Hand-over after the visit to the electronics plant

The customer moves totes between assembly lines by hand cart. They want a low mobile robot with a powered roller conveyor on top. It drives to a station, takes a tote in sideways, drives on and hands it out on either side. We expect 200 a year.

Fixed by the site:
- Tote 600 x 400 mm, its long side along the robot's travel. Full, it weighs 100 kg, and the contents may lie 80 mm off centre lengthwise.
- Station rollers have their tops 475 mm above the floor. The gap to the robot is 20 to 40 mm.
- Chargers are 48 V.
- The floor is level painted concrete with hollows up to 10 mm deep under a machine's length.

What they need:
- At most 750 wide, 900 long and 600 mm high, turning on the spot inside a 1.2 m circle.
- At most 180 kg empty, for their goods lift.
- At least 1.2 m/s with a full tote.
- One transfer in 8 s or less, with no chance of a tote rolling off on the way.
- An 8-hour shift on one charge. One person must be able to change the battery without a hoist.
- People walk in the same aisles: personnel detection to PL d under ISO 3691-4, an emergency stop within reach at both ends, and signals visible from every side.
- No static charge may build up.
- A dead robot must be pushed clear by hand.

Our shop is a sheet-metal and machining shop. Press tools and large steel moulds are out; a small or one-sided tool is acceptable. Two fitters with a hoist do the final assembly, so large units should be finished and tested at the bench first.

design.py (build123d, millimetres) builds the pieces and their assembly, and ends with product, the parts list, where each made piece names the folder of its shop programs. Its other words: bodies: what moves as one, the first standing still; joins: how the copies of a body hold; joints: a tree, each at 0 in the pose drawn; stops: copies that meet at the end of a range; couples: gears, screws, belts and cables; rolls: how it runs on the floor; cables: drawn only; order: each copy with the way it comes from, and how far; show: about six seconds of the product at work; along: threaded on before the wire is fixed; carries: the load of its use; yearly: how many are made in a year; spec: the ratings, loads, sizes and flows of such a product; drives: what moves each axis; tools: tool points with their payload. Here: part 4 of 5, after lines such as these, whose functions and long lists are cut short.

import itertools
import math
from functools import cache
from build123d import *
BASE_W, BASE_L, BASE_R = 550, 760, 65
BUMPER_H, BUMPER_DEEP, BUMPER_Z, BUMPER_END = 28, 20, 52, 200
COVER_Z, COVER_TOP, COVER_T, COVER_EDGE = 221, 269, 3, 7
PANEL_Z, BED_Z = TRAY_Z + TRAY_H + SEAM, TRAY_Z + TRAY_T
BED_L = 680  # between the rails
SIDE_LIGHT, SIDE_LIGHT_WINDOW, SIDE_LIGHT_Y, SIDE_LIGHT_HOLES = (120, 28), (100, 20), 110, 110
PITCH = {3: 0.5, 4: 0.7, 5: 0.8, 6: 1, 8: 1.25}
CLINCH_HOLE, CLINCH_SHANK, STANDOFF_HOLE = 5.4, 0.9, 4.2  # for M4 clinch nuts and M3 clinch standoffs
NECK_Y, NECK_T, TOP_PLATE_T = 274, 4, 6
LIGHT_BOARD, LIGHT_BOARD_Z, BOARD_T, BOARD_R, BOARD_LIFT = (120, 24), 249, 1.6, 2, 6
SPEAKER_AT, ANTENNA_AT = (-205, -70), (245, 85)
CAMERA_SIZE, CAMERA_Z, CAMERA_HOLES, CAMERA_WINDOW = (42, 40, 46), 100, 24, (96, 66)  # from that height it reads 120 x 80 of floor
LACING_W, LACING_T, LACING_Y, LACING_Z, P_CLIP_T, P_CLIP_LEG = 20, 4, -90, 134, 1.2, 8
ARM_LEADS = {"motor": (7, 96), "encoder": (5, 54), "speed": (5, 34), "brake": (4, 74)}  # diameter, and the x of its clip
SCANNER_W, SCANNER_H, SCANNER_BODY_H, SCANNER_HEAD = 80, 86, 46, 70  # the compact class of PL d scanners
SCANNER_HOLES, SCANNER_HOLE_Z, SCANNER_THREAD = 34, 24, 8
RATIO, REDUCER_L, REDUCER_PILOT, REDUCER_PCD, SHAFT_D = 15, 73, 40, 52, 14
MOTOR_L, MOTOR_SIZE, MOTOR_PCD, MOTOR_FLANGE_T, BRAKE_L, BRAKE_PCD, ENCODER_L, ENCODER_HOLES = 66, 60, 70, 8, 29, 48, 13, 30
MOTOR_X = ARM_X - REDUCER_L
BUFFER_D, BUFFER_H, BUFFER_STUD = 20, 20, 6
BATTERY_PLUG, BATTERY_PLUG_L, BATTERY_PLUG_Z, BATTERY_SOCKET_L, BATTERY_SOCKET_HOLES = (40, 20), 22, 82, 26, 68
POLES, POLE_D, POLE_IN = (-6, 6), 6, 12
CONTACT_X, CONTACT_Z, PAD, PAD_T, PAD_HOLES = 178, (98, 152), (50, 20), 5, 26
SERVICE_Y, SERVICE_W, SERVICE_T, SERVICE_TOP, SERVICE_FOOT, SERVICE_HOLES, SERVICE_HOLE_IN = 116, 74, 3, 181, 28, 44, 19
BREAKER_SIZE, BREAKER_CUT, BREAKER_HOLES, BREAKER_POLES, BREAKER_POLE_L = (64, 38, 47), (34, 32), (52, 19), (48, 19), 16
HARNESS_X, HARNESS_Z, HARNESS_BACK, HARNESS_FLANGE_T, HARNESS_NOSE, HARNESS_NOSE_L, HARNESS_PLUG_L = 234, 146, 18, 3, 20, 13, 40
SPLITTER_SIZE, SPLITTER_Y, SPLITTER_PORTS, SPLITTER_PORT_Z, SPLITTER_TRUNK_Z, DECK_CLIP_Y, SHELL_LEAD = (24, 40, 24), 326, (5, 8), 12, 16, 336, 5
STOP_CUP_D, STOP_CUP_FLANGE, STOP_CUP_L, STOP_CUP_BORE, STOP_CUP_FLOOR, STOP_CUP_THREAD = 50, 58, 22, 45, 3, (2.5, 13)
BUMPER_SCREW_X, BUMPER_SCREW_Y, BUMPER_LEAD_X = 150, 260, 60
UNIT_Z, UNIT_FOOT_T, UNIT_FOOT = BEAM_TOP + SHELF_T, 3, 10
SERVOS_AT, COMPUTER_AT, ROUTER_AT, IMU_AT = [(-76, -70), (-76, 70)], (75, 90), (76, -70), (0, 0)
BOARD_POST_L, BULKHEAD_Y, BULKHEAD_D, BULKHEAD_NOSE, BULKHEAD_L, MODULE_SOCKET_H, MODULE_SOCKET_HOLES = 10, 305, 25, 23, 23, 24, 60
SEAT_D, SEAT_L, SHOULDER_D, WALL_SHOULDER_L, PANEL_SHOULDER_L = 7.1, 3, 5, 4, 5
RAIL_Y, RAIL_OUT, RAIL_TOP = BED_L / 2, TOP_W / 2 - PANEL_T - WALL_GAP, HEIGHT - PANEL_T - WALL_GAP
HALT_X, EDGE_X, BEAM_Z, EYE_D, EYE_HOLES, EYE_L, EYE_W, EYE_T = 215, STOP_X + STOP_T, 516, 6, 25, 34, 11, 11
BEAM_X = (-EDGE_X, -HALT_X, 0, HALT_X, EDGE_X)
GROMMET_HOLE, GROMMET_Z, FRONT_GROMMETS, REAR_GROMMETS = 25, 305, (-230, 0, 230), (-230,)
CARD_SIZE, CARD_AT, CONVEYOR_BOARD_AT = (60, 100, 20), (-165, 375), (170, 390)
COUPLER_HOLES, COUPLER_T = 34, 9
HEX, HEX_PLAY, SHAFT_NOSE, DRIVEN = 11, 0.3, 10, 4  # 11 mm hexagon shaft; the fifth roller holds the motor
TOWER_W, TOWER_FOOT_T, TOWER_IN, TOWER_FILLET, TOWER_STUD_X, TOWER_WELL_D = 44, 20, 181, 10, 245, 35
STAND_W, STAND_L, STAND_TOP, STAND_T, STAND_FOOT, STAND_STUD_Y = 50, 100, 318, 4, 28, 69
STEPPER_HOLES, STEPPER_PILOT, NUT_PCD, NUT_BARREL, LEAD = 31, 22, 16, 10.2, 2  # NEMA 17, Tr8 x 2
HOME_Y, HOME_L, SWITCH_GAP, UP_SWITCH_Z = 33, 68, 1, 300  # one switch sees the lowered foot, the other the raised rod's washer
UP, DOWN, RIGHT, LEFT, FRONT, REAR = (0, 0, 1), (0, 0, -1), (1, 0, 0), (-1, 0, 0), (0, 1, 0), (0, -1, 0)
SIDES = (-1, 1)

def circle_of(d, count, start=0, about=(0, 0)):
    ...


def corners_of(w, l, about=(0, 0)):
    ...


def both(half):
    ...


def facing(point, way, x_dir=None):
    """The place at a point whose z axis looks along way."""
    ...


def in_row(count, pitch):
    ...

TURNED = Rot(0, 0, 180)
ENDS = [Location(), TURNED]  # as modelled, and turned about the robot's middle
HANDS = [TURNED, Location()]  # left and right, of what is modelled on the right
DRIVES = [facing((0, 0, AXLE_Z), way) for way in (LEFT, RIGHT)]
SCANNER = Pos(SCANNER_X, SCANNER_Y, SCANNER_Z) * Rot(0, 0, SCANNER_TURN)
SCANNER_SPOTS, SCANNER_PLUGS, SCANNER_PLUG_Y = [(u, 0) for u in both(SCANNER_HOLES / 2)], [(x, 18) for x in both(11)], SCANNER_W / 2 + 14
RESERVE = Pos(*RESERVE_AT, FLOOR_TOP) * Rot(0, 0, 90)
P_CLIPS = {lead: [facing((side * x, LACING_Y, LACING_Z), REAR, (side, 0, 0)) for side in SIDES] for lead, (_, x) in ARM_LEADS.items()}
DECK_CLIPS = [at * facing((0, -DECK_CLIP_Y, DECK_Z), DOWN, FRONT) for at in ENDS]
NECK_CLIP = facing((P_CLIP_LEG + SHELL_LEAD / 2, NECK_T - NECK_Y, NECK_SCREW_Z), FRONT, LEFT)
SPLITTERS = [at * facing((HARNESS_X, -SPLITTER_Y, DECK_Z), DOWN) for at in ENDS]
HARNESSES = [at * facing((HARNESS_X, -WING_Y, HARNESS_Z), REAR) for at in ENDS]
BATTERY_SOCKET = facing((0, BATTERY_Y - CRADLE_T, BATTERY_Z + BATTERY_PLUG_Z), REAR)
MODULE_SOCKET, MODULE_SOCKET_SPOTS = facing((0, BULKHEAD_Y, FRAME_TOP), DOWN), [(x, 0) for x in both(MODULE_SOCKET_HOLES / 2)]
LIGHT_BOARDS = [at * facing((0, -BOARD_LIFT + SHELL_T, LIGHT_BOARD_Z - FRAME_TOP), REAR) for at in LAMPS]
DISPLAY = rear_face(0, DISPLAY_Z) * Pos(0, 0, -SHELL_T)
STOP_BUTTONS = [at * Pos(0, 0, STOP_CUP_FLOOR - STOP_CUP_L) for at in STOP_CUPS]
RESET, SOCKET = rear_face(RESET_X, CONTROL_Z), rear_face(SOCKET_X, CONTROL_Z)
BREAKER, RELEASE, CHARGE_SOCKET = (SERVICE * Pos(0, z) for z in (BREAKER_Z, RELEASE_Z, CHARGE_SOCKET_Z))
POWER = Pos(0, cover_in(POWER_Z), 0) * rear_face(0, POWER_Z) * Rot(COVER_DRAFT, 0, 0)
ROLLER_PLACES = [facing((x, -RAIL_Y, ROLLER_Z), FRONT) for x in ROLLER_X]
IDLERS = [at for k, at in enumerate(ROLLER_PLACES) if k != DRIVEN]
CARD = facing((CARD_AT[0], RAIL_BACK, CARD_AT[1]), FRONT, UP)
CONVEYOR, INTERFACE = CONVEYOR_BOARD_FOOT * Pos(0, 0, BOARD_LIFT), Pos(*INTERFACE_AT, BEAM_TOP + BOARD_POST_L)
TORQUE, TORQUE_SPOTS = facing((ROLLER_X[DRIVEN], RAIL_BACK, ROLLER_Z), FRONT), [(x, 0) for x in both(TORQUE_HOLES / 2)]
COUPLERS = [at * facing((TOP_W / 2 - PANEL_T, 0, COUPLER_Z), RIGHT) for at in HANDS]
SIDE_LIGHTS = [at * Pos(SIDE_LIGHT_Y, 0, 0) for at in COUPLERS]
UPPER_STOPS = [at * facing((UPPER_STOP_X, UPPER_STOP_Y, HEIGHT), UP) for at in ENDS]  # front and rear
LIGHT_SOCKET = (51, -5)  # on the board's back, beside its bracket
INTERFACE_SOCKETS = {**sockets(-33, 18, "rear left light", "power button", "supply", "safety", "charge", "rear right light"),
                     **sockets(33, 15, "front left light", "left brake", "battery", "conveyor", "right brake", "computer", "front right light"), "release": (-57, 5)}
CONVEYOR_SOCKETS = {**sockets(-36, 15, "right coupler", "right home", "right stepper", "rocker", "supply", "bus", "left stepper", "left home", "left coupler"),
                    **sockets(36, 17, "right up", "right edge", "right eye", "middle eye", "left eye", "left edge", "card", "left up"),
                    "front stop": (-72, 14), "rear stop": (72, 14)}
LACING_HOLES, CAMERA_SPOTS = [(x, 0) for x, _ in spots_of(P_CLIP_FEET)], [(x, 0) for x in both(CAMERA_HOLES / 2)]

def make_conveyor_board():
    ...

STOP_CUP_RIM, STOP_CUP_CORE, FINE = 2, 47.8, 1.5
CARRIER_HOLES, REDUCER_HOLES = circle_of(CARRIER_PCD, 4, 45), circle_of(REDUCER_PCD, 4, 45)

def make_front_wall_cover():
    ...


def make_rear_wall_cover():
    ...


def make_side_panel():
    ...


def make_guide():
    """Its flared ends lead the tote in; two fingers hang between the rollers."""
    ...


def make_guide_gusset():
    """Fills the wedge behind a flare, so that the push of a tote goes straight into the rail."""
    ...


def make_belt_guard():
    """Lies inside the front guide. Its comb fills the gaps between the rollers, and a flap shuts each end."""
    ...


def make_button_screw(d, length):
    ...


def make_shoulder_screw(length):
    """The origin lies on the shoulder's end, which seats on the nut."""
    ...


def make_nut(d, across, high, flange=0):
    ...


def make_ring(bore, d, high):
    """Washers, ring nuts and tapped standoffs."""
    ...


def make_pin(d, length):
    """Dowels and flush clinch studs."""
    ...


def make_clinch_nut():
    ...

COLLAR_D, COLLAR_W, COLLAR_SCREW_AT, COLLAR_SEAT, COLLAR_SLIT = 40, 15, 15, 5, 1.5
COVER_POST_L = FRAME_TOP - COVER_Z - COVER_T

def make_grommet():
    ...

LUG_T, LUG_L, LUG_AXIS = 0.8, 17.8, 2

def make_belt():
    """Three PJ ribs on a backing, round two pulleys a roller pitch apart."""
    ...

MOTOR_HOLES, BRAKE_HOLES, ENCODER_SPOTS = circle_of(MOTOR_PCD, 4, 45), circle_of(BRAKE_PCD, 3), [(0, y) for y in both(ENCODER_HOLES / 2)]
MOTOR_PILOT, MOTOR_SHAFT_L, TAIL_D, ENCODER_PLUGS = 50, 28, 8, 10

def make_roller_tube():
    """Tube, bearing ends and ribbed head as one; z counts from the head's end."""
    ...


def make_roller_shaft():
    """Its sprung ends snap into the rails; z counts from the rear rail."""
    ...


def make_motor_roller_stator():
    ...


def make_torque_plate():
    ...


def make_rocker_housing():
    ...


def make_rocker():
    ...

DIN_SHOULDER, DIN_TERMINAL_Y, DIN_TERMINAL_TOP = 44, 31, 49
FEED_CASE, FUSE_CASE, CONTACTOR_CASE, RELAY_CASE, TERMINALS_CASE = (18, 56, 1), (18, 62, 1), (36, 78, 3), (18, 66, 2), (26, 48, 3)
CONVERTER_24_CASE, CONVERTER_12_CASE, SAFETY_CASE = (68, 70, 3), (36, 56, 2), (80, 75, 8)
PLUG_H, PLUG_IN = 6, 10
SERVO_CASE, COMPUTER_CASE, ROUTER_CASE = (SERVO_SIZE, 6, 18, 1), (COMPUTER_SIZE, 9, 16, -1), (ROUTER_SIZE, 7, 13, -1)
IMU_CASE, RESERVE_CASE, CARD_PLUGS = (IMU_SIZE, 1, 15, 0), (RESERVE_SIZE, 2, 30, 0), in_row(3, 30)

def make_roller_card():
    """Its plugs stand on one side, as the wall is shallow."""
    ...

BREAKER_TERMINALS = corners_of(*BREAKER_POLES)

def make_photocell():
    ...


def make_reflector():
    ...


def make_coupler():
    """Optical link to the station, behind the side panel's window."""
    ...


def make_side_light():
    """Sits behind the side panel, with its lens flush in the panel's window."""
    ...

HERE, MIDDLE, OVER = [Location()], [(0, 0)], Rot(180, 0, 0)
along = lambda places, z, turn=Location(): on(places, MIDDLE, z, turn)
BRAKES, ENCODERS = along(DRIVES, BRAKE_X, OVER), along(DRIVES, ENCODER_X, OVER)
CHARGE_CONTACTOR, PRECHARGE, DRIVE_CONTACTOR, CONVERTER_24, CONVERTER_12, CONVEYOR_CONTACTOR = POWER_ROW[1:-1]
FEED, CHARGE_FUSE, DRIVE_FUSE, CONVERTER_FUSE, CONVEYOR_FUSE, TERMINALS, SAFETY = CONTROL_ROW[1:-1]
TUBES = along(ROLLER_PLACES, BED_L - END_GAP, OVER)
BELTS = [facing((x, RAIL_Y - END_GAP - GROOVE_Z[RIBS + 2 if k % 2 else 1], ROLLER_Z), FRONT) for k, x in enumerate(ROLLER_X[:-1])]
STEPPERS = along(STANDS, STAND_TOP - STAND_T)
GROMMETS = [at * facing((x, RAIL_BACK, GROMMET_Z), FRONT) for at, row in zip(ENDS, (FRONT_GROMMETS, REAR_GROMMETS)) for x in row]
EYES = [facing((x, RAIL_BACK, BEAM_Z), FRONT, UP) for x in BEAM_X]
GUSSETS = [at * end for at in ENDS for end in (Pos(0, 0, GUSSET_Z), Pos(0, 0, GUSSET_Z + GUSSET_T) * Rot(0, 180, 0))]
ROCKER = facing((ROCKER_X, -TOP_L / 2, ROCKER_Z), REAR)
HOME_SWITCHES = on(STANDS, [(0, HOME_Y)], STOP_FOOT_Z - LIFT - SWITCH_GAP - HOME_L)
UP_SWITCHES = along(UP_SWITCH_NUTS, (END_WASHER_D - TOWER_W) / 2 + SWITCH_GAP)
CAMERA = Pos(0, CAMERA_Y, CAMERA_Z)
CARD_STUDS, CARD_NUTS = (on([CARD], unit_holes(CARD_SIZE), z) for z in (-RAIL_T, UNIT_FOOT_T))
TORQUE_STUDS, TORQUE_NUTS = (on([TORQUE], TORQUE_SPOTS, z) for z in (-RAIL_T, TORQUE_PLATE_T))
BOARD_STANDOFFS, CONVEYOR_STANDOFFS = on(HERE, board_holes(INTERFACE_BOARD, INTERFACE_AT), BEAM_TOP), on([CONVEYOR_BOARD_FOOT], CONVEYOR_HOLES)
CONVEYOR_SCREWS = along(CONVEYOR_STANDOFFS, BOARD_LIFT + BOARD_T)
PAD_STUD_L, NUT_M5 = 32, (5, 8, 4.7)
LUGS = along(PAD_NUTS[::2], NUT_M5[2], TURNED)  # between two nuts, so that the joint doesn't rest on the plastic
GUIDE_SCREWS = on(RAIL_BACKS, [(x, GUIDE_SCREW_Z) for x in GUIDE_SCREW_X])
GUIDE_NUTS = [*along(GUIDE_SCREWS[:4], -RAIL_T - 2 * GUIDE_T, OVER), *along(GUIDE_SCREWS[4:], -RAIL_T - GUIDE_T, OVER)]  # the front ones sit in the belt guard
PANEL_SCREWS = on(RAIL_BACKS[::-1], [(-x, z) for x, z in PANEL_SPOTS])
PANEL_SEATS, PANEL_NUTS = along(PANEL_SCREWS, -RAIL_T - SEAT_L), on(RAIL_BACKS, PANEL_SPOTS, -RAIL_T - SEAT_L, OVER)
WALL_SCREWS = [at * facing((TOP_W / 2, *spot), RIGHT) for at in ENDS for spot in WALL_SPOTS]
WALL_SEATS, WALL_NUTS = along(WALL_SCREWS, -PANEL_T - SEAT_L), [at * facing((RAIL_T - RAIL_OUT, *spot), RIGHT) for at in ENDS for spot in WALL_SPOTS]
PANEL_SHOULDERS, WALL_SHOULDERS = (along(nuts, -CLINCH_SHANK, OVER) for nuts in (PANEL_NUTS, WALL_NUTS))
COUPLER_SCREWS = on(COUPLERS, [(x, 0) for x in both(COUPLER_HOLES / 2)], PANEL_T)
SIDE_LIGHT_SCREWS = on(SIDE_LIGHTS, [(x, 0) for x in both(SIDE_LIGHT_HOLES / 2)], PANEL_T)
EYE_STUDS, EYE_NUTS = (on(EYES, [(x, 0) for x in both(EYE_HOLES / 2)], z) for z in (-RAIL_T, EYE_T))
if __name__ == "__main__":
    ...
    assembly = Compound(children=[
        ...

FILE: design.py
        *[at * make_ring(4, SEAT_D, SEAT_L) for at in WALL_SEATS],  # Rail standoff

        *[at * make_grommet() for at in GROMMETS],  # Grommet
        *[at * make_roller_tube() for at in TUBES[:DRIVEN] + TUBES[DRIVEN + 1:]],  # Roller tube
        *[at * make_roller_shaft() for at in IDLERS],  # Roller shaft
        TUBES[DRIVEN] * make_roller_tube(),  # Motor roller tube-1
        ROLLER_PLACES[DRIVEN] * make_motor_roller_stator(),  # Motor roller stator-1
        TORQUE * make_torque_plate(),  # Torque plate-1
        *[at * make_pin(5, 15) for at in TORQUE_STUDS],  # Torque stud
        *[at * make_nut(*NUT_M5) for at in TORQUE_NUTS],  # Torque nut
        *[at * make_belt() for at in BELTS],  # Belt
        *[at * make_guide() for at in ENDS],  # Guide
        *[at * make_guide_gusset() for at in GUSSETS],  # Guide gusset
        Location() * make_belt_guard(),  # Belt guard-1
        *[at * make_clinch_nut() for at in GUIDE_NUTS],  # Guide nut
        *[at * make_button_screw(4, 8) for at in GUIDE_SCREWS],  # Guide screw
        *[at * make_photocell() for at in EYES],  # Photocell
        *[at * make_pin(3, 18) for at in EYE_STUDS],  # Photocell stud
        *[at * make_nut(3, 5.5, 2.4) for at in EYE_NUTS],  # Photocell nut
        *[facing((x, -RAIL_Y, BEAM_Z), FRONT) * make_reflector() for x in BEAM_X],  # Reflector
        CARD * make_roller_card(),  # Roller drive card-1
        *[at * make_pin(4, 10) for at in CARD_STUDS],  # Card stud
        *[at * make_nut(4, 7, 3.2) for at in CARD_NUTS],  # Card nut
        CONVEYOR * make_conveyor_board(),  # Conveyor board-1
        *[at * make_ring(3, STANDOFF_HOLE, BOARD_LIFT) for at in CONVEYOR_STANDOFFS],  # Conveyor standoff
        *[at * make_button_screw(3, 6) for at in CONVEYOR_SCREWS],  # Conveyor board screw
        *[at * make_side_panel() for at in HANDS],  # Side panel
        *[at * make_clinch_nut() for at in PANEL_NUTS],  # Side panel nut
        *[at * make_ring(4, SEAT_D, SEAT_L) for at in PANEL_SEATS],  # Side panel standoff
        *[at * make_button_screw(4, 8) for at in PANEL_SCREWS],  # Side panel screw
        *[at * make_shoulder_screw(PANEL_SHOULDER_L) for at in PANEL_SHOULDERS],  # Side panel shoulder screw
        *[at * make_coupler() for at in COUPLERS],  # Docking coupler
        *[at * make_button_screw(3, 6) for at in COUPLER_SCREWS],  # Coupler screw
        *[at * make_side_light() for at in SIDE_LIGHTS],  # Side light
        *[at * make_button_screw(3, 6) for at in SIDE_LIGHT_SCREWS],  # Side light screw
        Location() * make_front_wall_cover(),  # Front wall cover-1
        TURNED * make_rear_wall_cover(),  # Rear wall cover-1
        *[at * make_button_screw(4, 8) for at in WALL_SCREWS],  # Wall cover screw
        *[at * make_shoulder_screw(WALL_SHOULDER_L) for at in WALL_SHOULDERS],  # Wall cover shoulder screw
        ROCKER * make_rocker_housing(),  # Jog switch housing-1
        ROCKER * make_rocker(),  # Jog switch rocker-1
    ])


# ---------------------------------------------------------------- Cables

BEND = 3.5  # radius, in diameters
RED, DARK, GREY, ORANGE, GREEN, YELLOW = (f"{colour} rubber" for colour in ("red", "black", "grey", "orange", "green", "yellow"))
SOCKET_H = 7  # the boards' headers
TRUNK_LOOP = (152, 215, 293)  # its inner x, and its near and far y
xyz = lambda v: [round(c, 3) for c in v]
way_of = lambda at, sign=1: xyz(Plane(at).z_dir * sign)
outlet = lambda at, point, way=UP: at * facing(point, way)


def terminals(at, case, leads=1):
    """The rear and the front row of a unit on the rail, from the left; each terminal takes so many leads."""
    wide, count = case[0], case[2] * leads
    return [[at * Pos(x, y, DIN_TERMINAL_TOP) for x in in_row(count, wide / count)] for y in both(DIN_TERMINAL_Y)]


def plugs(at, case):
    (w, _, h), count, pitch, edge = case
    return [at * Pos(edge * (w / 2 - PLUG_IN), y, h + PLUG_H) for y in in_row(count, pitch)]


def cable(d, finish, start, end, *corners, on="frame"):
    """Runs straight from corner to corner. One that starts on an arm hangs in a free bow as far as its first point."""
    line = [start.position] * (on == "frame") + [*map(Vector, corners), end.position]
    ways = [(b - a).normalized() for a, b in zip(line, line[1:])]
    through = [(line[0], ways[0])]
    for corner, u, v in zip(line[1:], ways, ways[1:]):
        back = BEND * d * math.tan(math.radians(u.get_angle(v) / 2))
        through += [(point, way) for point, way in ((corner - u * back, u), (corner + v * back, v)) if (point - through[-1][0]).length > 1]
    through = through[:-1] if (through[-1][0] - line[-1]).length < 1 else through
    return {"d": d, "finish": finish, "through": [[on, xyz(start.position), way_of(start)]] * (on != "frame") +
            [["frame", xyz(point), xyz(way)] for point, way in (*through, (line[-1], ways[-1]))]}


def trunk(k):
    """A shell's harness makes one turn on its way to the plug, so that the shell draws off 250 while it is plugged in."""
    start, end = outlet(SPLITTERS[k], (0, -SPLITTER_SIZE[1] / 2, SPLITTER_TRUNK_Z), REAR), HARNESSES[k] * Pos(0, 0, HARNESS_PLUG_L)
    (inner, near, far), fall = TRUNK_LOOP, (start.position.Z - HARNESS_Z) / 3
    corners = [Pos(x, -y, start.position.Z - n * fall) for n, (x, y) in enumerate(((HARNESS_X, near), (inner, near), (inner, far), (HARNESS_X, far)))]
    return cable(9, DARK, start, end, *((ENDS[k] * at).position for at in corners))


feed, drive_fuse, block_24 = terminals(FEED, FEED_CASE, 2), terminals(DRIVE_FUSE, FUSE_CASE), terminals(TERMINALS, TERMINALS_CASE)
charge_fuse, converter_fuse, conveyor_fuse = terminals(CHARGE_FUSE, FUSE_CASE, 2), terminals(CONVERTER_FUSE, FUSE_CASE), terminals(CONVEYOR_FUSE, FUSE_CASE)
charger, drive_stop = terminals(CHARGE_CONTACTOR, CONTACTOR_CASE), terminals(DRIVE_CONTACTOR, CONTACTOR_CASE)
precharge, conveyor_stop = terminals(PRECHARGE, RELAY_CASE), terminals(CONVEYOR_CONTACTOR, RELAY_CASE)
to_24, to_12, safety = terminals(CONVERTER_24, CONVERTER_24_CASE), terminals(CONVERTER_12, CONVERTER_12_CASE), terminals(SAFETY, SAFETY_CASE)
servos = [plugs(Pos(*at, UNIT_Z), SERVO_CASE) for at in SERVOS_AT]
computer, router, reserve = plugs(Pos(*COMPUTER_AT, UNIT_Z), COMPUTER_CASE), plugs(Pos(*ROUTER_AT, UNIT_Z), ROUTER_CASE), plugs(RESERVE, RESERVE_CASE)
card = [outlet(CARD, (CARD_SIZE[0] / 2 + PLUG_H, y, CARD_SIZE[2] / 2), RIGHT) for y in CARD_PLUGS]
interface = {name: INTERFACE * Pos(x, y, BOARD_T + SOCKET_H) for name, (x, y) in INTERFACE_SOCKETS.items()}
conveyor = {name: CONVEYOR * Pos(x, y, BOARD_T + SOCKET_H) for name, (x, y) in CONVEYOR_SOCKETS.items()}
battery = [BATTERY_SOCKET * Pos(x, 0, BATTERY_SOCKET_L) for x in (*POLES, 18)]
breaker = [outlet(BREAKER, (x, y, -SERVICE_T - BREAKER_SIZE[2] - BREAKER_POLE_L), DOWN) for x, y in BREAKER_TERMINALS]
splitters = [[outlet(at, (-SPLITTER_SIZE[0] / 2 - PLUG_H, y, SPLITTER_PORT_Z), LEFT) for y in in_row(*SPLITTER_PORTS)] for at in SPLITTERS]
harness = [[outlet(at, (x, y, -HARNESS_BACK), DOWN) for x, y in circle_of(12, 4)] for at in HARNESSES]
pads = [outlet(at, (LUG_L, 0, LUG_AXIS), RIGHT) for at in LUGS]
clip = lambda lead, k: [(P_CLIPS[lead][k] * Pos(0, 0, P_CLIP_T + ARM_LEADS[lead][0] / 2)).position + (0, 0, z) for z in (-12, 6)]
held = lambda at: [(at * Pos(0, y, P_CLIP_T + SHELL_LEAD / 2)).position for y in both(12)]
motors = [outlet(at, (-40, 0, MOTOR_X - 36), LEFT) for at in DRIVES]
brakes = [outlet(at, (-34, 0, 18), LEFT) for at in BRAKES]
encoders, speeds = ([outlet(at, (-28, way * side * ENCODER_PLUGS / 2, 7), LEFT) for at, side in zip(ENCODERS, SIDES)] for way in (1, -1))
scanners = [[outlet(at * SCANNER, (x, SCANNER_PLUG_Y, z), FRONT) for x, z in SCANNER_PLUGS] for at in HANDS]
bumpers = [outlet(at, (BUMPER_LEAD_X, -BASE_L / 2, BUMPER_Z), FRONT) for at in ENDS]
display = [outlet(DISPLAY, (x, 5, -30), DOWN) for x in both(50)]
behind = lambda at, deep: outlet(at, (0, 0, -deep), DOWN)
lamps = [outlet(at, (*LIGHT_SOCKET, -SOCKET_H), DOWN) for at in LIGHT_BOARDS]
antennas = [facing((side * (ANTENNA_AT[0] - 10), ANTENNA_AT[1], COVER_Z + COVER_T + 6), (-side, 0, 0)) for side in SIDES]
under_deck = [outlet(MODULE_SOCKET, (x, 18, 15), FRONT) for x in both(6)]
over_deck = [facing((x, BULKHEAD_Y + 14, z), FRONT) for x, z in circle_of(9, 3, 90, (0, GROMMET_Z))]
steppers, homes, ups = [outlet(at, (-28, 0, -22), LEFT) for at in STEPPERS], along(HOME_SWITCHES, 0, OVER), along(UP_SWITCHES, HOME_L)
couplers, eyes = [outlet(at, (0, -14, -COUPLER_T / 2), REAR) for at in COUPLERS], [outlet(at, (-EYE_L / 2, 0, 6), LEFT) for at in EYES]
side_lights = [outlet(at, (-SIDE_LIGHT[0] / 2, 0, -COUPLER_T / 2), LEFT) for at in SIDE_LIGHTS]
light_sockets, upper_stops = [outlet(at, (22, 0, -COUPLER_T / 2), RIGHT) for at in COUPLERS], [outlet(at, (0, 4, -42), DOWN) for at in UPPER_STOPS]
camera, inertial = CAMERA * Pos(0, 0, CAMERA_SIZE[2] + 8), plugs(Pos(*IMU_AT, UNIT_Z), IMU_CASE)[0]
speaker, motor_roller = facing((SPEAKER_AT[0] + 14, SPEAKER_AT[1], COVER_Z + COVER_T + 14), RIGHT), ROLLER_PLACES[DRIVEN] * Pos(0, 0, BED_L + SHAFT_NOSE)

CABLES = [
    # 48 V
    cable(8, RED, battery[0], breaker[2], (-6, -10, 149), (-46, -54, 167), (-166, -54, 167), (-166, 140, 162)),
    cable(8, DARK, battery[1], breaker[0], (6, -12, 149), (-40, -58, 157), (-166, -58, 157), (-166, 140, 143)),
    cable(8, RED, breaker[3], feed[1][1], (-178, 92, 162), (-178, -114, 167), (-84, -114, 167), (-84, -264, 167)),
    cable(8, DARK, breaker[1], feed[1][0], (-178, 92, 143), (-178, -114, 157), (-94, -114, 157), (-94, -264, 157)),
    cable(9, DARK, drive_fuse[1][0], drive_stop[0][0], (-52, -264, 131), (-52, -298, 165), (20, -298, 165), (20, -226, 165), (-46, -226, 99)),
    cable(9, DARK, drive_stop[1][0], servos[0][0], (-46, -164, 111), (-26, -164, 131), (-26, -164, 177), (24, -114, 177), (24, -114, 237), (-12, -114, 273),
          (-46, -114, 239)),
    cable(9, DARK, drive_stop[1][1], servos[1][0], (-34, -164, 103), (-14, -164, 123), (-14, -164, 169), (-14, -108, 169), (-14, -60, 217), (-14, -60, 263),
          (-60, -60, 263), (-96, -24, 263), (-46, 26, 263)),
    cable(5, RED, drive_stop[0][1], precharge[0][0], (-34, -226, 99), (-4, -226, 129), (-4, -262, 129), (-40, -262, 129), (-40, -226, 129), (-66, -226, 103)),
    cable(5, RED, precharge[1][0], drive_stop[1][2], (-66, -164, 99), (-66, -142, 121), (-22, -142, 121), (-22, -164, 99)),
    cable(7, DARK, converter_fuse[1][0], to_24[0][0], (-34, -264, 97), (-34, -238, 123), (-88, -238, 123), (-88, -186, 123), (-44, -186, 123), (-4, -226, 123)),
    cable(6, DARK, to_24[1][2], to_12[1][0], (40, -164, 149), (84, -164, 149), (84, -164, 117), (62, -164, 95)),
    # Rear shell
    cable(5, DARK, display[0], splitters[0][2], (-50, -330, 139), (-18, -326, 171)),
    cable(5, DARK, display[1], splitters[0][1], (50, -330, 139), (82, -318, 171)),
    cable(5, GREY, behind(SOCKET, 28), splitters[0][3], (-160, -334, 140), (-120, -336, 179), *held(DECK_CLIPS[0]), (120, -336, 179), (180, -334, 171)),
    cable(4, YELLOW, behind(RESET, 30), splitters[0][4], (-191, -333, 140), (-152, -343, 179), (120, -343, 179), (180, -342, 171)),
    cable(4, YELLOW, behind(STOP_BUTTONS[0], 42), splitters[0][0], (180, -300, 140), (190, -310, 171)),
    trunk(0),
    cable(5, DARK, harness[0][3], block_24[0][1], (234, -116, 141), (210, -116, 165), (6, -116, 165), (6, -160, 121), (6, -326, 121)),
    cable(5, DARK, harness[0][1], computer[2], (234, -146, 153), (170, -82, 153), (138, -82, 153), (124, -82, 167), (-16, -82, 167), (-16, 10, 259), (-16, 58, 259),
          (28, 58, 259), (42, 58, 245)),
    cable(5, GREY, harness[0][0], router[2], (240, -118, 147), (216, -118, 171), (44, -118, 171), (8, -82, 171), (8, -82, 237), (46, -82, 237)),
    cable(5, YELLOW, harness[0][2], safety[0][2], (228, -122, 147), (208, -122, 167), (44, -122, 167), (44, -268, 167), (44, -326, 109)),
    # Front shell
    cable(5, RED, pads[0], splitters[1][3], (126, 359, 98), (126, 336, 179), *held(DECK_CLIPS[1]), (-120, 336, 179), (-180, 334, 171)),
    cable(5, DARK, pads[1], splitters[1][4], (136, 359, 152), (108, 343, 179), (-120, 343, 179), (-180, 342, 171)),
    cable(4, YELLOW, behind(STOP_BUTTONS[1], 42), splitters[1][0], (-180, 300, 140), (-190, 310, 171)),
    trunk(1),
    cable(7, DARK, harness[1][2], charger[1][0], (-228, 152, 147), (-198, 152, 177), (-148, 152, 177), (-148, -96, 177), (-100, -96, 129), (-100, -164, 129)),
    cable(4, YELLOW, harness[1][0], safety[0][3], (-240, 152, 147), (-142, 152, 147), (-142, -84, 147), (-142, -110, 173), (-94, -110, 173), (40, -244, 173),
          (40, -244, 117), (40, -288, 117), (54, -302, 117), (54, -326, 117)),
    # Charging
    cable(7, DARK, charger[0][0], charge_fuse[1][0], (-100, -226, 115), (-100, -198, 143), (-48, -198, 143), (-48, -236, 143), (-76, -264, 143)),
    cable(7, DARK, behind(CHARGE_SOCKET, 28), charge_fuse[1][1], (-160, 116, 67), (-160, 144, 95), (-160, 144, 135), (-160, -104, 135), (-114, -104, 181),
          (-66, -104, 133), (-66, -264, 133)),
    cable(4, GREY, interface["charge"], charger[0][2], (28, -220, 223), (4, -244, 223), (4, -244, 171), (-14, -226, 171), (-76, -226, 171)),
    # Drives
    cable(7, ORANGE, motors[0], servos[0][1], *clip("motor", 0), (-96, -94, 169), (-4, -94, 169), (-4, -54, 209), (-4, -54, 265), (-46, -96, 265), on="left arm"),
    cable(7, ORANGE, motors[1], servos[1][1], *clip("motor", 1), (96, -94, 177), (52, -50, 177), (6, -50, 177), (6, -50, 251), (6, -8, 251), (-46, 44, 251),
          on="right arm"),
    cable(5, GREEN, encoders[0], servos[0][2], *clip("encoder", 0), (-54, -94, 159), (-54, -114, 179), (-10, -114, 179), (-10, -114, 243), (-46, -78, 243),
          on="left arm"),
    cable(5, GREEN, encoders[1], servos[1][2], *clip("encoder", 1), (54, -94, 177), (14, -94, 177), (14, -24, 247), (14, 2, 247), (-46, 62, 247), on="right arm"),
    cable(4, GREY, brakes[0], interface["left brake"], *clip("brake", 0), (-74, -94, 157), (-74, -130, 157), (-54, -130, 177), (-6, -130, 177), (-6, -130, 219),
          (-30, -154, 219), on="left arm"),
    cable(4, GREY, brakes[1], interface["right brake"], *clip("brake", 1), (74, -94, 161), (50, -70, 161), (16, -104, 161), (16, -104, 219), (16, -154, 219),
          on="right arm"),
    cable(4, GREY, computer[7], servos[1][5], (42, 138, 243), (42, 116, 265), (-46, 116, 265)),
    cable(4, GREY, servos[1][4], servos[0][5], (-46, 98, 241), (-64, 80, 241), (-64, -6, 241), (-46, -24, 241)),
    cable(5, GREY, interface["release"], reserve[0], (-56, -182, 227), (4, -122, 227), (4, -122, 161), (-52, -66, 161), (-144, -66, 161), (-174, -66, 131),
          (-174, 166, 131)),
    cable(5, GREY, reserve[1], behind(RELEASE, 28), (-204, 166, 105), (-204, 116, 105)),
    # 24 V and 12 V
    cable(7, DARK, to_24[0][2], block_24[0][0], (40, -226, 97), (76, -226, 133), (76, -326, 133), (-4, -326, 133)),
    cable(6, DARK, block_24[0][2], safety[0][0], (14, -326, 123), (68, -326, 123), (68, -282, 123), (24, -282, 123), (24, -326, 123)),
    cable(5, DARK, block_24[1][2], interface["supply"], *held(NECK_CLIP), (10, -266, 227), (-9, -220, 227)),
    cable(6, DARK, block_24[1][0], conveyor_fuse[1][0], (-4, -264, 171), (-48, -264, 171), (-48, -264, 139), (-16, -264, 107)),
    cable(6, DARK, conveyor_fuse[0][0], conveyor_stop[0][0], (-16, -326, 145), (38, -272, 145), (92, -272, 145), (92, -226, 99)),
    cable(6, DARK, conveyor_stop[1][0], under_deck[1], (92, -164, 107), (124, -132, 107), (124, -58, 107), (124, -10, 155), (124, 264, 155), (124, 264, 199),
          (6, 264, 199), (6, 264, 249)),
    cable(4, DARK, to_12[1][1], computer[0], (80, -164, 109), (80, -102, 109), (80, -102, 173), (44, -66, 173), (22, -66, 173), (22, -46, 193), (22, 6, 193),
          (22, 6, 251), (42, 26, 251)),
    cable(4, DARK, to_12[0][1], router[0], (80, -226, 105), (58, -248, 105), (58, -248, 211), (46, -248, 223), (46, -248, 235), (46, -230, 253), (46, -108, 253)),
    # Safety circuit
    cable(4, YELLOW, bumpers[0], safety[0][5], (60, -346, 53), (94, -346, 53), (94, -346, 99), (74, -326, 99)),
    cable(4, YELLOW, bumpers[1], safety[0][4], (-60, 324, 53), (-114, 324, 53), (-114, 246, 131), (-114, -74, 131), (-114, -88, 117), (-114, -138, 117),
          (-16, -138, 117), (84, -238, 117), (84, -306, 117), (64, -326, 117)),
    cable(5, YELLOW, scanners[0][0], safety[0][1], (-182, -248, 151), (-140, -248, 151), (-140, -268, 131), (-140, -306, 131), (34, -306, 131), (34, -326, 111)),
    cable(5, YELLOW, scanners[1][0], safety[0][6], (182, 248, 151), (152, 248, 151), (152, 278, 121), (116, 278, 121), (116, 250, 149), (116, -294, 149),
          (84, -326, 149)),
    cable(5, YELLOW, speeds[0], safety[1][6], *clip("speed", 0), (-34, -94, 159), (84, -212, 159), (84, -212, 103), (84, -264, 103), on="left arm"),
    cable(5, YELLOW, speeds[1], safety[0][7], *clip("speed", 1), (34, -94, 159), (94, -154, 159), (94, -326, 159), on="right arm"),
    cable(6, YELLOW, safety[1][2], servos[0][3], (44, -264, 113), (-6, -214, 113), (-6, -158, 113), (-6, -158, 169), (-6, -100, 169), (-6, -100, 253),
          (-46, -60, 253)),
    cable(6, YELLOW, safety[1][3], servos[1][3], (54, -264, 235), (54, -234, 265), (54, 80, 265), (-46, 80, 265)),
    cable(4, YELLOW, safety[1][0], precharge[0][1], (24, -264, 107), (4, -244, 107), (-38, -244, 107), (-56, -226, 107)),
    cable(4, YELLOW, safety[1][1], drive_stop[0][2], (34, -264, 101), (14, -244, 101), (-4, -244, 101), (-22, -226, 101)),
    cable(4, YELLOW, safety[1][7], conveyor_stop[0][1], (94, -264, 125), (78, -248, 125), (78, -226, 125), (102, -226, 101)),
    cable(5, YELLOW, safety[1][4], interface["safety"], (64, -264, 123), (64, -248, 139), (64, -248, 225), (36, -220, 225), (10, -220, 225)),
    cable(4, GREY, safety[1][5], computer[6], (74, -264, 91), (88, -264, 105), (68, -264, 125), (68, -264, 261), (68, 58, 261), (42, 84, 261), (42, 122, 261)),
    # Computer and router
    cable(5, GREY, computer[1], router[6], (42, 42, 265), (8, 8, 265), (46, -30, 265)),
    cable(5, GREY, scanners[0][1], router[1], (-166, -264, 151), (-140, -264, 151), (-140, -292, 179), (-100, -292, 179), (-100, -242, 179), (-100, -242, 247),
          (46, -96, 247)),
    cable(5, GREY, scanners[1][1], router[5], (166, 264, 151), (140, 264, 151), (140, 292, 179), (104, 292, 179), (104, 264, 179), (104, 206, 237), (104, 14, 237),
          (46, -44, 237)),
    cable(3, DARK, antennas[0], router[3], (-140, 86, 231), (-140, 58, 259), (-140, 12, 259), (-58, -70, 259), (46, -70, 259)),
    cable(3, DARK, antennas[1], router[4], (140, 86, 231), (140, -26, 231), (140, -26, 257), (76, -26, 257), (46, -56, 257)),
    cable(4, DARK, camera, computer[4], (0, -66, 193), (0, -28, 193), (0, 32, 253), (0, 48, 253), (42, 90, 253)),
    cable(4, DARK, inertial, computer[5], (0, 0, 213), (0, 40, 253), (42, 40, 253), (42, 106, 253)),
    cable(3, DARK, speaker, computer[8], (-140, -70, 239), (-140, 12, 239), (-140, 26, 253), (-122, 26, 253), (-110, 26, 265), (-110, 154, 265), (42, 154, 265)),
    # Interface board
    cable(4, GREY, interface["computer"], computer[3], (30, -154, 267), (30, -20, 267), (2, 8, 267), (22, 28, 267), (22, 74, 267), (42, 74, 247)),
    cable(4, GREY, battery[2], interface["battery"], (18, -58, 149), (36, -76, 149), (10, -102, 149), (10, -102, 219), (10, -130, 219), (-14, -154, 219)),
    cable(4, GREY, interface["conveyor"], under_deck[0], (0, -154, 221), (-34, -154, 221), (-34, 264, 221), (-6, 264, 249)),
    cable(3, GREY, behind(POWER, 30), interface["power button"], (0, -220, 245), (-26, -220, 219)),
    cable(3, GREY, lamps[0], interface["rear left light"], (-110, -284, 245), (-104, -278, 245), (-20, -278, 245), (-20, -220, 245), (-44, -220, 231)),
    cable(3, GREY, lamps[1], interface["rear right light"], (226, -292, 245), (212, -292, 259), (32, -292, 259), (32, -220, 259), (46, -220, 245)),
    cable(3, GREY, lamps[2], interface["front left light"], (-230, 300, 245), (-230, 286, 259), (-144, 286, 259), (-144, 10, 259), (-56, -78, 259), (-56, -78, 229),
          (-56, -154, 229), (-44, -154, 217)),
    cable(3, GREY, lamps[3], interface["front right light"], (140, 346, 245), (140, -22, 245), (124, -22, 261), (74, -22, 261), (74, -154, 261), (46, -154, 233)),
    # Conveyor
    cable(6, DARK, over_deck[1], card[0], (-4, 352, 303), (-4, 352, 439), (-194, 352, 439)),
    cable(5, DARK, over_deck[0], conveyor["supply"], (0, 354, 309), (20, 354, 329), (20, 354, 355), (40, 374, 355), (170, 374, 355)),
    cable(4, GREY, over_deck[2], conveyor["bus"], (4, 356, 303), (4, 356, 353), (4, 374, 371), (140, 374, 371), (156, 374, 355)),
    cable(4, GREY, conveyor["card"], card[1], (128, 374, 427), (-142, 374, 427), (-164, 352, 427)),
    cable(6, DARK, motor_roller, card[2], (-32, 372, 451), (-56, 372, 475), (-134, 372, 475), (-134, 372, 441), (-134, 352, 421)),
    cable(4, ORANGE, steppers[0], conveyor["left stepper"], (-250, 0, 293), (-250, 96, 293), (-224, 96, 319), (-224, 138, 319), (-224, 150, 307), (-224, 352, 307),
          (-224, 352, 339), (-208, 368, 339), (-12, 368, 339), (20, 368, 371), (124, 368, 371), (140, 368, 355)),
    cable(4, ORANGE, steppers[1], conveyor["right stepper"], (232, 0, 293), (232, 76, 293), (232, 100, 317), (232, 170, 317), (232, 182, 305), (232, 348, 305),
          (232, 348, 333), (232, 370, 355), (200, 370, 355)),
    cable(3, GREY, homes[0], conveyor["left home"], (-296, -32, 277), (-22, -32, 277), (-22, 322, 277), (0, 322, 299), (0, 354, 299), (26, 354, 325), (26, 354, 355),
          (40, 368, 355), (126, 368, 355)),
    cable(3, GREY, homes[1], conveyor["right home"], (296, 34, 297), (268, 34, 297), (268, 158, 297), (232, 194, 297), (232, 338, 297), (232, 352, 311),
          (232, 352, 331), (216, 368, 331), (216, 368, 355)),
    cable(3, GREY, ups[0], conveyor["left up"], (-296, -216, 301), (-334, -216, 301), (-334, 146, 301), (-228, 146, 301), (-228, 354, 301), (-228, 354, 341),
          (-10, 354, 341), (-10, 354, 427), (4, 368, 427), (112, 368, 427)),
    cable(3, GREY, ups[1], conveyor["right up"], (296, 216, 301), (254, 216, 301), (254, 326, 301), (228, 326, 301), (228, 350, 301), (228, 350, 329),
          (228, 374, 353), (228, 374, 427)),
    cable(3, GREY, couplers[0], conveyor["left coupler"], (-334, 0, 351), (-334, 146, 351), (-290, 146, 307), (-228, 146, 307), (-228, 350, 307), (-228, 350, 339),
          (-18, 350, 339), (0, 368, 339), (94, 368, 339), (110, 368, 355)),
    cable(3, GREY, couplers[1], conveyor["right coupler"], (334, 0, 341), (334, 146, 341), (236, 146, 341), (236, 180, 307), (236, 366, 307), (236, 366, 325),
          (248, 366, 337), (230, 366, 355)),
    cable(3, GREY, eyes[0], conveyor["left edge"], (-328, 348, 483), (88, 348, 483), (88, 374, 483), (144, 374, 427)),
    cable(3, GREY, eyes[1], conveyor["left eye"], (-214, 348, 487), (102, 348, 487), (102, 372, 487), (162, 372, 427)),
    cable(3, GREY, eyes[2], conveyor["middle eye"], (0, 348, 487), (26, 374, 487), (118, 374, 487), (178, 374, 427)),
    cable(3, GREY, eyes[3], conveyor["right eye"], (216, 348, 451), (196, 368, 451), (196, 368, 427)),
    cable(3, GREY, eyes[4], conveyor["right edge"], (328, 348, 427), (302, 374, 427), (212, 374, 427)),
    cable(3, GREY, behind(ROCKER, 18), conveyor["rocker"], (194, -348, 361), (194, -348, 339), (226, -348, 307), (226, -150, 307), (226, -142, 315), (226, 172, 315),
          (226, 180, 307), (226, 348, 307), (226, 348, 331), (208, 366, 331), (186, 366, 331), (186, 366, 355)),
    cable(3, GREY, side_lights[0], light_sockets[0]),
    cable(3, GREY, side_lights[1], light_sockets[1]),
    # The front stop button's lead makes a loop, so that the wall cover draws off far enough to unplug it
    cable(3, YELLOW, upper_stops[0], conveyor["front stop"], (242, 366, 470), (300, 366, 470), (300, 366, 404), (242, 366, 404)),
    cable(3, YELLOW, upper_stops[1], conveyor["rear stop"], (-242, -366, 420), (223, -366, 420), (223, -366, 302), (223, -172, 302), (217, -152, 316),
          (217, 152, 316), (223, 172, 302), (223, 356, 302), (66, 356, 302), (66, 356, 378), (66, 366, 388), (66, 366, 404), (98, 366, 404)),
]


# ---------------------------------------------------------------- The product

BLUE, BLACK, ZINC = "#0f4f9e paint", "#141416 paint", "zinc steel"
S235, DC01, C45, TURNING_STEEL = "mild steel S235", "steel DC01", "steel C45", "free-cutting steel 11SMnPb30"
STAINLESS, ALUMINIUM = "stainless steel 304", "aluminium 6061-T6"


def made(material, finish, *names, **more):
    return {name: {"folder": name.lower().replace(" ", "_"), "material": material, "finish": finish, **more} for name in names}


def standard(size, *names, **more):
    return {name: {"bought": size, **more} for name in names}


def unit(sold_as, material, finish, grams, *threads, **more):
    return {"bought": sold_as, "material": material, "finish": finish, "grams": grams, **({"threads": [t for row in threads for t in row]} if threads else {}), **more}


def thread(d, z, spots=MIDDLE, male=False, pitch=None):
    return [{"male": male, "d": d, "pitch": pitch or PITCH[d], "from": [x, y, z[0]], "to": [x, y, z[1]]} for x, y in spots]


def nth(name, k, each=1):
    """The k-th set of copies, counted from 0, where each set has so many."""
    return [f"{name}-{k * each + i + 1}" for i in range(each)]


one = lambda name, k=0: nth(name, k)[0]
first = lambda name, count: nth(name, 0, count)
OUTWARD = [list(LEFT), list(RIGHT)]
INWARD = OUTWARD[::-1]


def put(copies, way=None, travel=None, **more):
    copies = [copies] if isinstance(copies, str) else copies
    return {"put": copies, **({"from": list(way), "travel": travel} if way else {}), **more}


def fit(name, places, k=0, each=None, travel=30, sign=1):
    """Steps that put the k-th set of screws, nuts or pins in along their own axes."""
    each, steps = each or len(places), {}
    for copy, at in zip(nth(name, k, each), places[k * each:]):
        steps.setdefault(tuple(way_of(at, sign)), []).append(copy)
    return [put(copies, way, travel) for way, copies in steps.items()]


def group(name, way, travel, *steps):
    return [{"group": name, "steps": list(steps)}, put("@" + name, way, travel)]


MOTOR = "servo motor 48 V 400 W, 60 flange, 3000 rpm, 1.27 N m, 10 A, with rear shaft"
REDUCER = "planetary reducer 60, two-stage, 15:1, 44 N m, 70 N m peak, shaft 14 x 35"
BRAKE = "spring-applied brake 1.5 N m, 24 V 10 W, bore 8, 56 x 29"
ENCODER = "safety encoder 40 mm, PL d, keyed bore 8, two independent channels: 2500 lines, and sine-cosine"
CASTER = "twin-wheel swivel castor 75, antistatic polyurethane, plate 92 x 76, 120 kg"
IDLER = "conveyor roller 50 x 1.5 x 680, galvanised, sealed 6002 bearings, sprung 11 hexagon shaft, PJ head"
MOTOR_ROLLER = "motor roller 50 x 680, brushless 24 V 50 W, 30:1 planetary gear, Hall sensors, holding brake, sprung 11 hexagon shaft, PJ head"
STEPPER = "NEMA 17 stepper, 0.25 N m, 1 A, with lead screw Tr8 x 2 x 100 and flange nut"
BUFFER = "rubber buffer 20 x 20, one stud M6 x 6"
BLIND_SOCKET = "blind-mate battery socket 100 A with signal pins, keyed, on float bushes"
DECK_SOCKET = "blind-mate module socket, hybrid: 2 x 16 A, 8 signals, keyed, on float bushes"
PANEL_PC = "touch display 7 inch, 24 V 5 W, rear mounting"
STOP_SWITCH = "one-piece emergency stop button 22 mm, mushroom 40, twist release, 2 NC"
RESET_SWITCH, POWER_SWITCH = "panel push button 22 mm, momentary, flush, black bezel, 5 A", "latching push button 22 mm, stainless bezel 29, 5 A"
JOG_SWITCH = "rectangular rocker switch 33 x 15, cut-out 30 x 11, (on)-off-(on), 6 A"
BARREL = thread(22, (0, -16), male=True, pitch=1)
BUMPER_THREADS = [{"male": False, "d": 4, "pitch": PITCH[4], "from": a, "to": b} for side in SIDES for a, b in (
    ([side * BUMPER_SCREW_X, -BASE_L / 2, 0], [side * BUMPER_SCREW_X, -BASE_L / 2 - 8, 0]),
    ([side * BASE_W / 2, -BUMPER_SCREW_Y, 0], [side * (BASE_W / 2 + 8), -BUMPER_SCREW_Y, 0]))]

SCANNER_THREADS = [{"male": False, "d": 4, "pitch": PITCH[4], "from": [-SCANNER_W / 2, y, SCANNER_HOLE_Z], "to": [SCANNER_THREAD - SCANNER_W / 2, y, SCANNER_HOLE_Z]}
                   for y, _ in SCANNER_SPOTS]
CAMERA_THREADS = [{"male": False, "d": 4, "pitch": PITCH[4], "from": [x, -CAMERA_SIZE[1] / 2, LACING_Z - CAMERA_Z], "to": [x, 8 - CAMERA_SIZE[1] / 2, LACING_Z - CAMERA_Z]}
                  for x, _ in CAMERA_SPOTS]
TOWER_THREAD = {"male": False, "d": 8, "pitch": 1, "from": [0, TOWER_W / 2, UP_SWITCH_Z - BED_Z], "to": [0, TOWER_WELL_D / 2, UP_SWITCH_Z - BED_Z]}

PIECES = {
    **made(S235, BLACK, "Floor plate", "Side wall", "Wing", "Rear wing", "Caster shelf", "Neck plate", "Cross beam", "Corner post", "Buffer shelf", "Bearer",
           "Battery tray", "Bumper stay", "Lacing bar", "Top plate", "Deck tray"),
    **made(S235, ZINC, "Battery retainer", "Caster tail", "Scanner bracket", "Service panel"),
    **made(S235, ZINC, "Stop stand", threads=thread(8, (STAND_TOP - BED_Z, STAND_TOP - BED_Z - STAND_T), [(0, HOME_Y)], pitch=1)),
    **made(DC01, BLUE, "Rear shell", "Front shell", "Side shell", "Service shell", "Shell bracket", "Battery hatch", "Front rail", "Rear rail",
           "Front wall cover", "Rear wall cover", "Side panel"),
    **made(DC01, BLACK, "Skirt", "Deck plate", "Deck strip", "Belt guard"),
    **made(DC01, BLACK, "Skirt bracket", folder="shell_bracket"),
    **made(DC01, ZINC, "Light bracket"),
    **made(STAINLESS, "stainless steel", "Guide", "Guide gusset", "Stop plate"),
    **made(TURNING_STEEL, ZINC, "Pivot boss", "Axle washer"),
    **made(TURNING_STEEL, ZINC, "Rod washer", folder="axle_washer"),
    **made(C45, "steel", "Axle"),
    **made("hardened shaft steel", "ground steel", "Guide rod", "Floating rod", "Pivot shaft"),
    **made(ALUMINIUM, "aluminium", "Drive arm", "Bearing carrier", "Wheel hub", "Tie bar"),
    **made(ALUMINIUM, "aluminium", "Guide tower", threads=[TOWER_THREAD]),
    **made(ALUMINIUM, "#e6d9a0 paint", "Stop cup"),
    **made("aluminium 5052-H32", "aluminium", "Electronics shelf"),
    **made("TPU", "#2b2b2e plastic", "Tyre"),
    **made("rubber EPDM", "black rubber", "Static strap"),  # a conductive compound
    **made("ABS", "#141416 plastic", "Upper cover"),
    **made("acrylic", "#52f5c0 plastic", "Light lens", "Mirrored light lens"),
    **made("acetal (POM)", "black plastic", "Contact block"),
    **made("copper", "nickel", "Contact pad", threads=thread(5, (0, PAD_T), [(x, 0) for x in both(PAD_HOLES / 2)])),
    **made("FR4", "green", "Light board", "Interface board", "Conveyor board"),
    **made(DC01, BLUE, "Rail brace", "Mirrored rail brace"),
    **standard("ISO4762 M3x8", "Stepper screw", "Lead nut screw"),
    **standard("ISO4762 M3x16", "Encoder screw"),
    **standard("ISO4762 M3x35", "Brake screw"),
    **standard("ISO4762 M4x6", "Light bracket screw"),
    **standard("ISO4762 M4x8", "Reserve screw"),
    **standard("ISO4762 M4x10", "Camera screw", "Unit screw", "Retainer screw", "Module socket screw"),
    **standard("ISO4762 M5x10", "Shelf screw", "Scanner bracket screw"),
    **standard("ISO4762 M5x16", "Reducer screw", "Motor screw"),
    **standard("ISO4762 M6x16", "Boss screw", "Collar screw"),
    **standard("ISO4762 M6x20", "Carrier screw"),
    **standard("ISO4762 M8x12", "Caster screw"),
    **standard("ISO4762 M8x20", "Rod screw", "Top plate screw"),
    **standard("ISO4762 M8x25", "Tail screw"),
    **standard("ISO4762 M8x50", "Module screw"),
    **standard("ISO10642 M8x20", "Axle screw", "Rod foot screw"),
    **standard("ISO7380 M3x6", "Board screw", "Conveyor board screw", "Coupler screw", "Side light screw"),
    **standard("ISO7380 M3x8", "Breaker screw"),
    **standard("ISO7380 M4x6", "DIN rail screw"),
    **standard("ISO7380 M4x8", "Strap screw", "Bumper screw", "Shell screw", "Hatch screw", "Guide screw", "Side panel screw", "Wall cover screw",
               "P-clip screw"),
    **standard("ISO7380 M4x8", "Deck screw", finish=ZINC),
    **standard("ISO7380 M4x10", "Cover screw", "Scanner screw", "Skirt screw", "Service panel screw"),
    **standard("ISO7380 M4x12", "Contact block screw"),
    **standard("ISO7380 M4x12", "Neck screw", finish=ZINC),
    **standard("ISO4026 M6x8", "Set screw"),
    **standard("ISO4032 M4", "Display nut", "Socket nut", "Card nut", "Deck stud nut", "Neck nut"),
    **standard("ISO4032 M5", "Pad nut", "Terminal nut", material="brass", finish="brass"),
    **standard("ISO4032 M5", "Torque nut"),
    **standard("ISO4035 M8x1", "Home switch nut", "Up switch nut"),
    **standard("ISO4032 M3", "Photocell nut"),
    **standard("ISO2338 4x8", "Scanner dowel"),
    **standard("ISO2338 8x30", "Module dowel"),
    **standard("CLINCH M4", "Hatch nut", "Rail nut", "Guide nut", "Side panel nut", "Deck nut", "Skirt nut", "Unit nut", "Retainer nut", "Service panel nut"),
    **standard("STUD M3x18", "Photocell stud", finish=BLUE),  # flush heads, painted over
    **standard("STUD M4x10", "Display stud", "Card stud", finish=BLUE),
    **standard("STUD M4x10", "Deck stud", finish=BLACK),
    **standard("STUD M5x15", "Torque stud", finish=BLUE),
    **standard("STUD M4x12", "Socket stud"),
    **standard("STUD M6x14", "Tray stud"),
    **standard("STUD M6x50", "Tower stud"),
    **standard("STANDOFF M3x6", "Light standoff", "Conveyor standoff"),
    **standard("STANDOFF M3x10", "Board standoff"),
    **standard("STANDOFF M4x3", "Rail standoff", "Side panel standoff"),
    **standard("BEARING 6005", "Wheel bearing outer", "Wheel bearing inner"),
    "Flange nut": unit("flange nut M6, smooth, class 8, zinc plated, DIN 6923", "steel, class 8", ZINC, 3.8, thread(6, (0, 6))),
    **{f"{name} shoulder screw": unit(f"low-head shoulder screw 5 x {length}, M4, hexagon socket", "steel", "blackened steel", 1.7, thread(4, (0, -5), male=True))
       for name, length in (("Wall cover", WALL_SHOULDER_L), ("Side panel", PANEL_SHOULDER_L))},
    "Support ring": unit("support washer 20 x 28 x 2, hardened, DIN 988 S", "spring steel", "blackened steel", 4.7),
    "Panel nut": unit("panel ring nut M22 x 1", "nickel brass", "nickel", 6, thread(22, (0, 4), pitch=1)),
    "Stop cup nut": unit("gland lock nut M50 x 1.5", "nickel brass", "nickel", 40, thread(STOP_CUP_D, (0, 6), pitch=FINE)),
    **dict.fromkeys(("Bulkhead nut", "Harness nut"), unit("gland lock nut M25 x 1.5", "nickel brass", "nickel", 12, thread(BULKHEAD_D, (0, 5), pitch=FINE))),
    "Cover standoff": unit("male-female hexagon standoff M4 x 40 + 6, 7 across flats, brass", "brass", "brass", 14,
                           thread(4, (0, -TOP_PLATE_T), male=True), thread(4, (COVER_POST_L, COVER_POST_L - 10))),
    "Strap washer": unit("large washer ISO7093 M4, 12 x 1, zinc steel", "steel", ZINC, 0.8),
    "Pad stud": unit("brass stud M5 x 32", "brass", "brass", 4.3, thread(5, (0, PAD_STUD_L), male=True)),
    "Ring terminal": unit("insulated ring lug for M5 and 2.5 mm2", "copper, tinned", "tin", 0.85),
    "Pivot collar": unit("slit clamp collar 20 x 40 x 15, for M6", "steel", "blackened steel", 95,
                         [{"male": False, "d": 6, "pitch": PITCH[6], "from": [COLLAR_SCREW_AT, -COLLAR_SLIT / 2, COLLAR_W / 2],
                           "to": [COLLAR_SCREW_AT, -13, COLLAR_W / 2]}]),
    **{f"P-clip {d}": unit(f"nylon P-clip {d} mm, 10 wide, M4, black", "pa6", "black plastic", 0.6, flexible=True) for d, _ in ARM_LEADS.values()},
    "Wall duct": unit("self-adhesive wiring duct 40 x 20 with lid, 280 long", "pvc", "grey plastic", 55),
    "Deck duct": unit("self-adhesive wiring duct 40 x 40 with lid, 140 long", "pvc", "black plastic", 37),
    "Shelf grommet": unit("push-in oblong rubber grommet for a slot 54 x 104, 3 mm panel", "rubber", "black rubber", 8, flexible=True),
    "Wall grommet": unit("push-in oblong rubber grommet for a slot 90 x 30, 6 mm panel", "rubber", "black rubber", 7, flexible=True),
    "Axle circlip": unit("circlip for a shaft of 25, DIN 471", "spring steel", "blackened spring steel", 1.8, flexible=True),
    "Bore circlip": unit("circlip for a bore of 47, DIN 472", "spring steel", "blackened spring steel", 6.5, flexible=True),
    "Wheel key": unit("parallel key DIN6885 A 6 x 6 x 18, steel C45", C45, "bright steel", 4.7),
    **dict.fromkeys(("Pivot bush", "Rod bush"), unit("flanged plain bush 20 x 23 x 11.5, flange 30, plastic", "filled pa6 with solid lubricant", "dark grey plastic", 2.3)),
    "Shaft seal": unit("rotary shaft seal 25 x 40 x 7, type A, nbr", "rubber", "black rubber", 12),
    "Grommet": unit("push-in rubber grommet for a 25 mm hole, bore 20, 2 mm panel", "rubber", "black rubber", 3.5, flexible=True),
    "Buffer stud": unit(BUFFER, ZINC, ZINC, 6, thread(6, (0, -BUFFER_STUD), male=True)),
    "Buffer rubber": unit(BUFFER, "rubber", "black rubber", 7),
    "Belt": unit("elastic ribbed belt 3 PJ 265", "rubber", "black rubber", 4),
    "Reducer case": unit(REDUCER, "steel", "blackened steel", 830, thread(5, (0, -12), REDUCER_HOLES), thread(5, (-REDUCER_L, 11 - REDUCER_L), MOTOR_HOLES)),
    "Reducer input": unit(REDUCER, "steel", "steel", 90),
    "Reducer output": unit(REDUCER, "steel", "steel", 180),
    "Motor stator": unit(MOTOR, "aluminium, laminated steel and copper", "black paint", 900, thread(3, (-MOTOR_L, 8 - MOTOR_L), BRAKE_HOLES)),
    "Motor rotor": unit(MOTOR, "steel with neodymium magnets", "steel", 300),
    "Brake body": unit(BRAKE, S235, ZINC, 305, thread(3, (BRAKE_L, BRAKE_L - 6), ENCODER_SPOTS)),
    "Brake disc": unit(BRAKE, "steel hub, aluminium disc with linings", "black linings", 25),
    "Encoder body": unit(ENCODER, "pa6", "black plastic", 25),
    "Encoder disc": unit(ENCODER, "aluminium", "aluminium", 3),
    "Caster plate": unit(CASTER, ZINC, ZINC, 380),
    "Caster fork": unit(CASTER, ZINC, ZINC, 330),
    "Caster wheels": unit(CASTER, "polyurethane on aluminium", "dark grey plastic", 420),
    "Roller tube": unit(IDLER, ZINC, ZINC, 1300),
    "Roller shaft": unit(IDLER, ZINC, ZINC, 580),
    "Motor roller tube": unit(MOTOR_ROLLER, ZINC, ZINC, 1470),
    "Motor roller stator": unit(MOTOR_ROLLER, "steel", "steel", 1940),
    "Torque plate": unit("motor roller fixing plate for an 11 hexagon shaft, hardened, 20 N m", "steel", ZINC, 46),
    "Stepper motor": unit(STEPPER, "aluminium and laminated steel", "black paint", 214, thread(3, (0, -4.5), corners_of(STEPPER_HOLES, STEPPER_HOLES))),
    "Lead screw": unit(STEPPER, STAINLESS, "rolled steel", 35, thread(8, (3, 100), male=True, pitch=LEAD)),
    "Lead nut": unit(STEPPER, "brass", "brass", 14, thread(8, (-13.5, 1.5), pitch=LEAD)),
    "Bumper": unit("safety edge 28 x 20 with switch strip, on its rail, formed to order", "rubber EPDM on aluminium", "black rubber", 420, BUMPER_THREADS),
    "Display case": unit(PANEL_PC, "ABS", "dark grey plastic", 380),
    "Display glass": unit(PANEL_PC, "glass", "#ffffff plastic", 70),
    "Stop button body": unit(STOP_SWITCH, "pa6", "black plastic", 40, thread(22, (0, -14), male=True, pitch=1)),
    "Stop button head": unit(STOP_SWITCH, "pa6", "#c0321e plastic", 12),
    "Reset button body": unit(RESET_SWITCH, "aluminium", "black paint", 18, BARREL),
    "Reset button cap": unit(RESET_SWITCH, STAINLESS, "stainless steel", 5),
    "Power button body": unit(POWER_SWITCH, STAINLESS, "stainless steel", 29, BARREL),
    "Power button cap": unit(POWER_SWITCH, "pa6", "dark grey plastic", 2),
    "Release socket": unit("panel socket for the brake release's hand switch, 22 mm, 6-pole, keyed, with cap", "pa6", "black plastic", 20, BARREL),
    "Service socket": unit("panel socket RJ45, 22 mm, with cap", "pa6", "black plastic", 20, BARREL),
    "Charge socket": unit("panel socket for a hand charger, 22 mm, 2-pole, 60 V 20 A, touch-proof, with cap", "pa6", "black plastic", 25, BARREL),
    "Jog switch housing": unit(JOG_SWITCH, "pa66", "black plastic", 5),
    "Jog switch rocker": unit(JOG_SWITCH, "pa66", "black plastic", 1.5),
    "Laser scanner": unit("safety laser scanner 270 degrees, PL d, 80 x 80 x 86, switched fields, 24 V 4 W", "aluminium and polycarbonate", "black plastic", 600,
                          SCANNER_THREADS),
    "Floor camera": unit("floor code camera with ring light, reading distance 100, USB, 5 V 2 W", "aluminium", "black paint", 130, CAMERA_THREADS),
    "Battery": unit("battery pack LiFePO4 48 V 24 Ah, 50 A, 100 A peak, with protection board, wake input, thermistors and shunt", "steel case", "dark grey paint", 13200),
    "Brake reserve": unit("buffer battery NiMH 24 V 0.8 Ah, 2 A, with its charger and fuse", "pc", "dark grey plastic", 310),
    "Battery socket": unit(BLIND_SOCKET, "pa66", "black plastic", 54),
    "Socket contact": unit(BLIND_SOCKET, "copper", "silver", 4.8),
    "Socket bush": unit(BLIND_SOCKET, "steel", ZINC, 1.5),
    "Module socket": unit(DECK_SOCKET, "pa66", "black plastic", 45),
    "Module socket bush": unit(DECK_SOCKET, "steel", ZINC, 1.5),
    "Harness socket": unit("panel socket M25, keyed, hybrid: 2 x 20 A, 8 signals, 8 screened pairs, with pigtails", "nickel brass", "nickel", 70,
                           thread(BULKHEAD_D, (0, -HARNESS_BACK), male=True, pitch=FINE), thread(HARNESS_NOSE, (HARNESS_FLANGE_T, HARNESS_NOSE_L), male=True, pitch=1)),
    "Harness plug": unit("cable plug with coupling ring M20 x 1, keyed, hybrid: 2 x 20 A, 8 signals, 8 screened pairs", "nickel brass", "nickel", 60,
                         thread(HARNESS_NOSE, (HARNESS_FLANGE_T + 2, HARNESS_NOSE_L), pitch=1)),
    "Harness splitter": unit("junction box with terminal block, 60 V 20 A, five ways into one trunk, on two feet", "pa6", "black plastic", 45),
    "Power DIN rail": unit("DIN rail 35 x 7.5, 252 long", ZINC, ZINC, 85),
    "Control DIN rail": unit("DIN rail 35 x 7.5, 236 long", ZINC, ZINC, 80),
    "End clamp": unit("end bracket 8 wide, with DIN rail clip", "pa6", "grey plastic", 9),
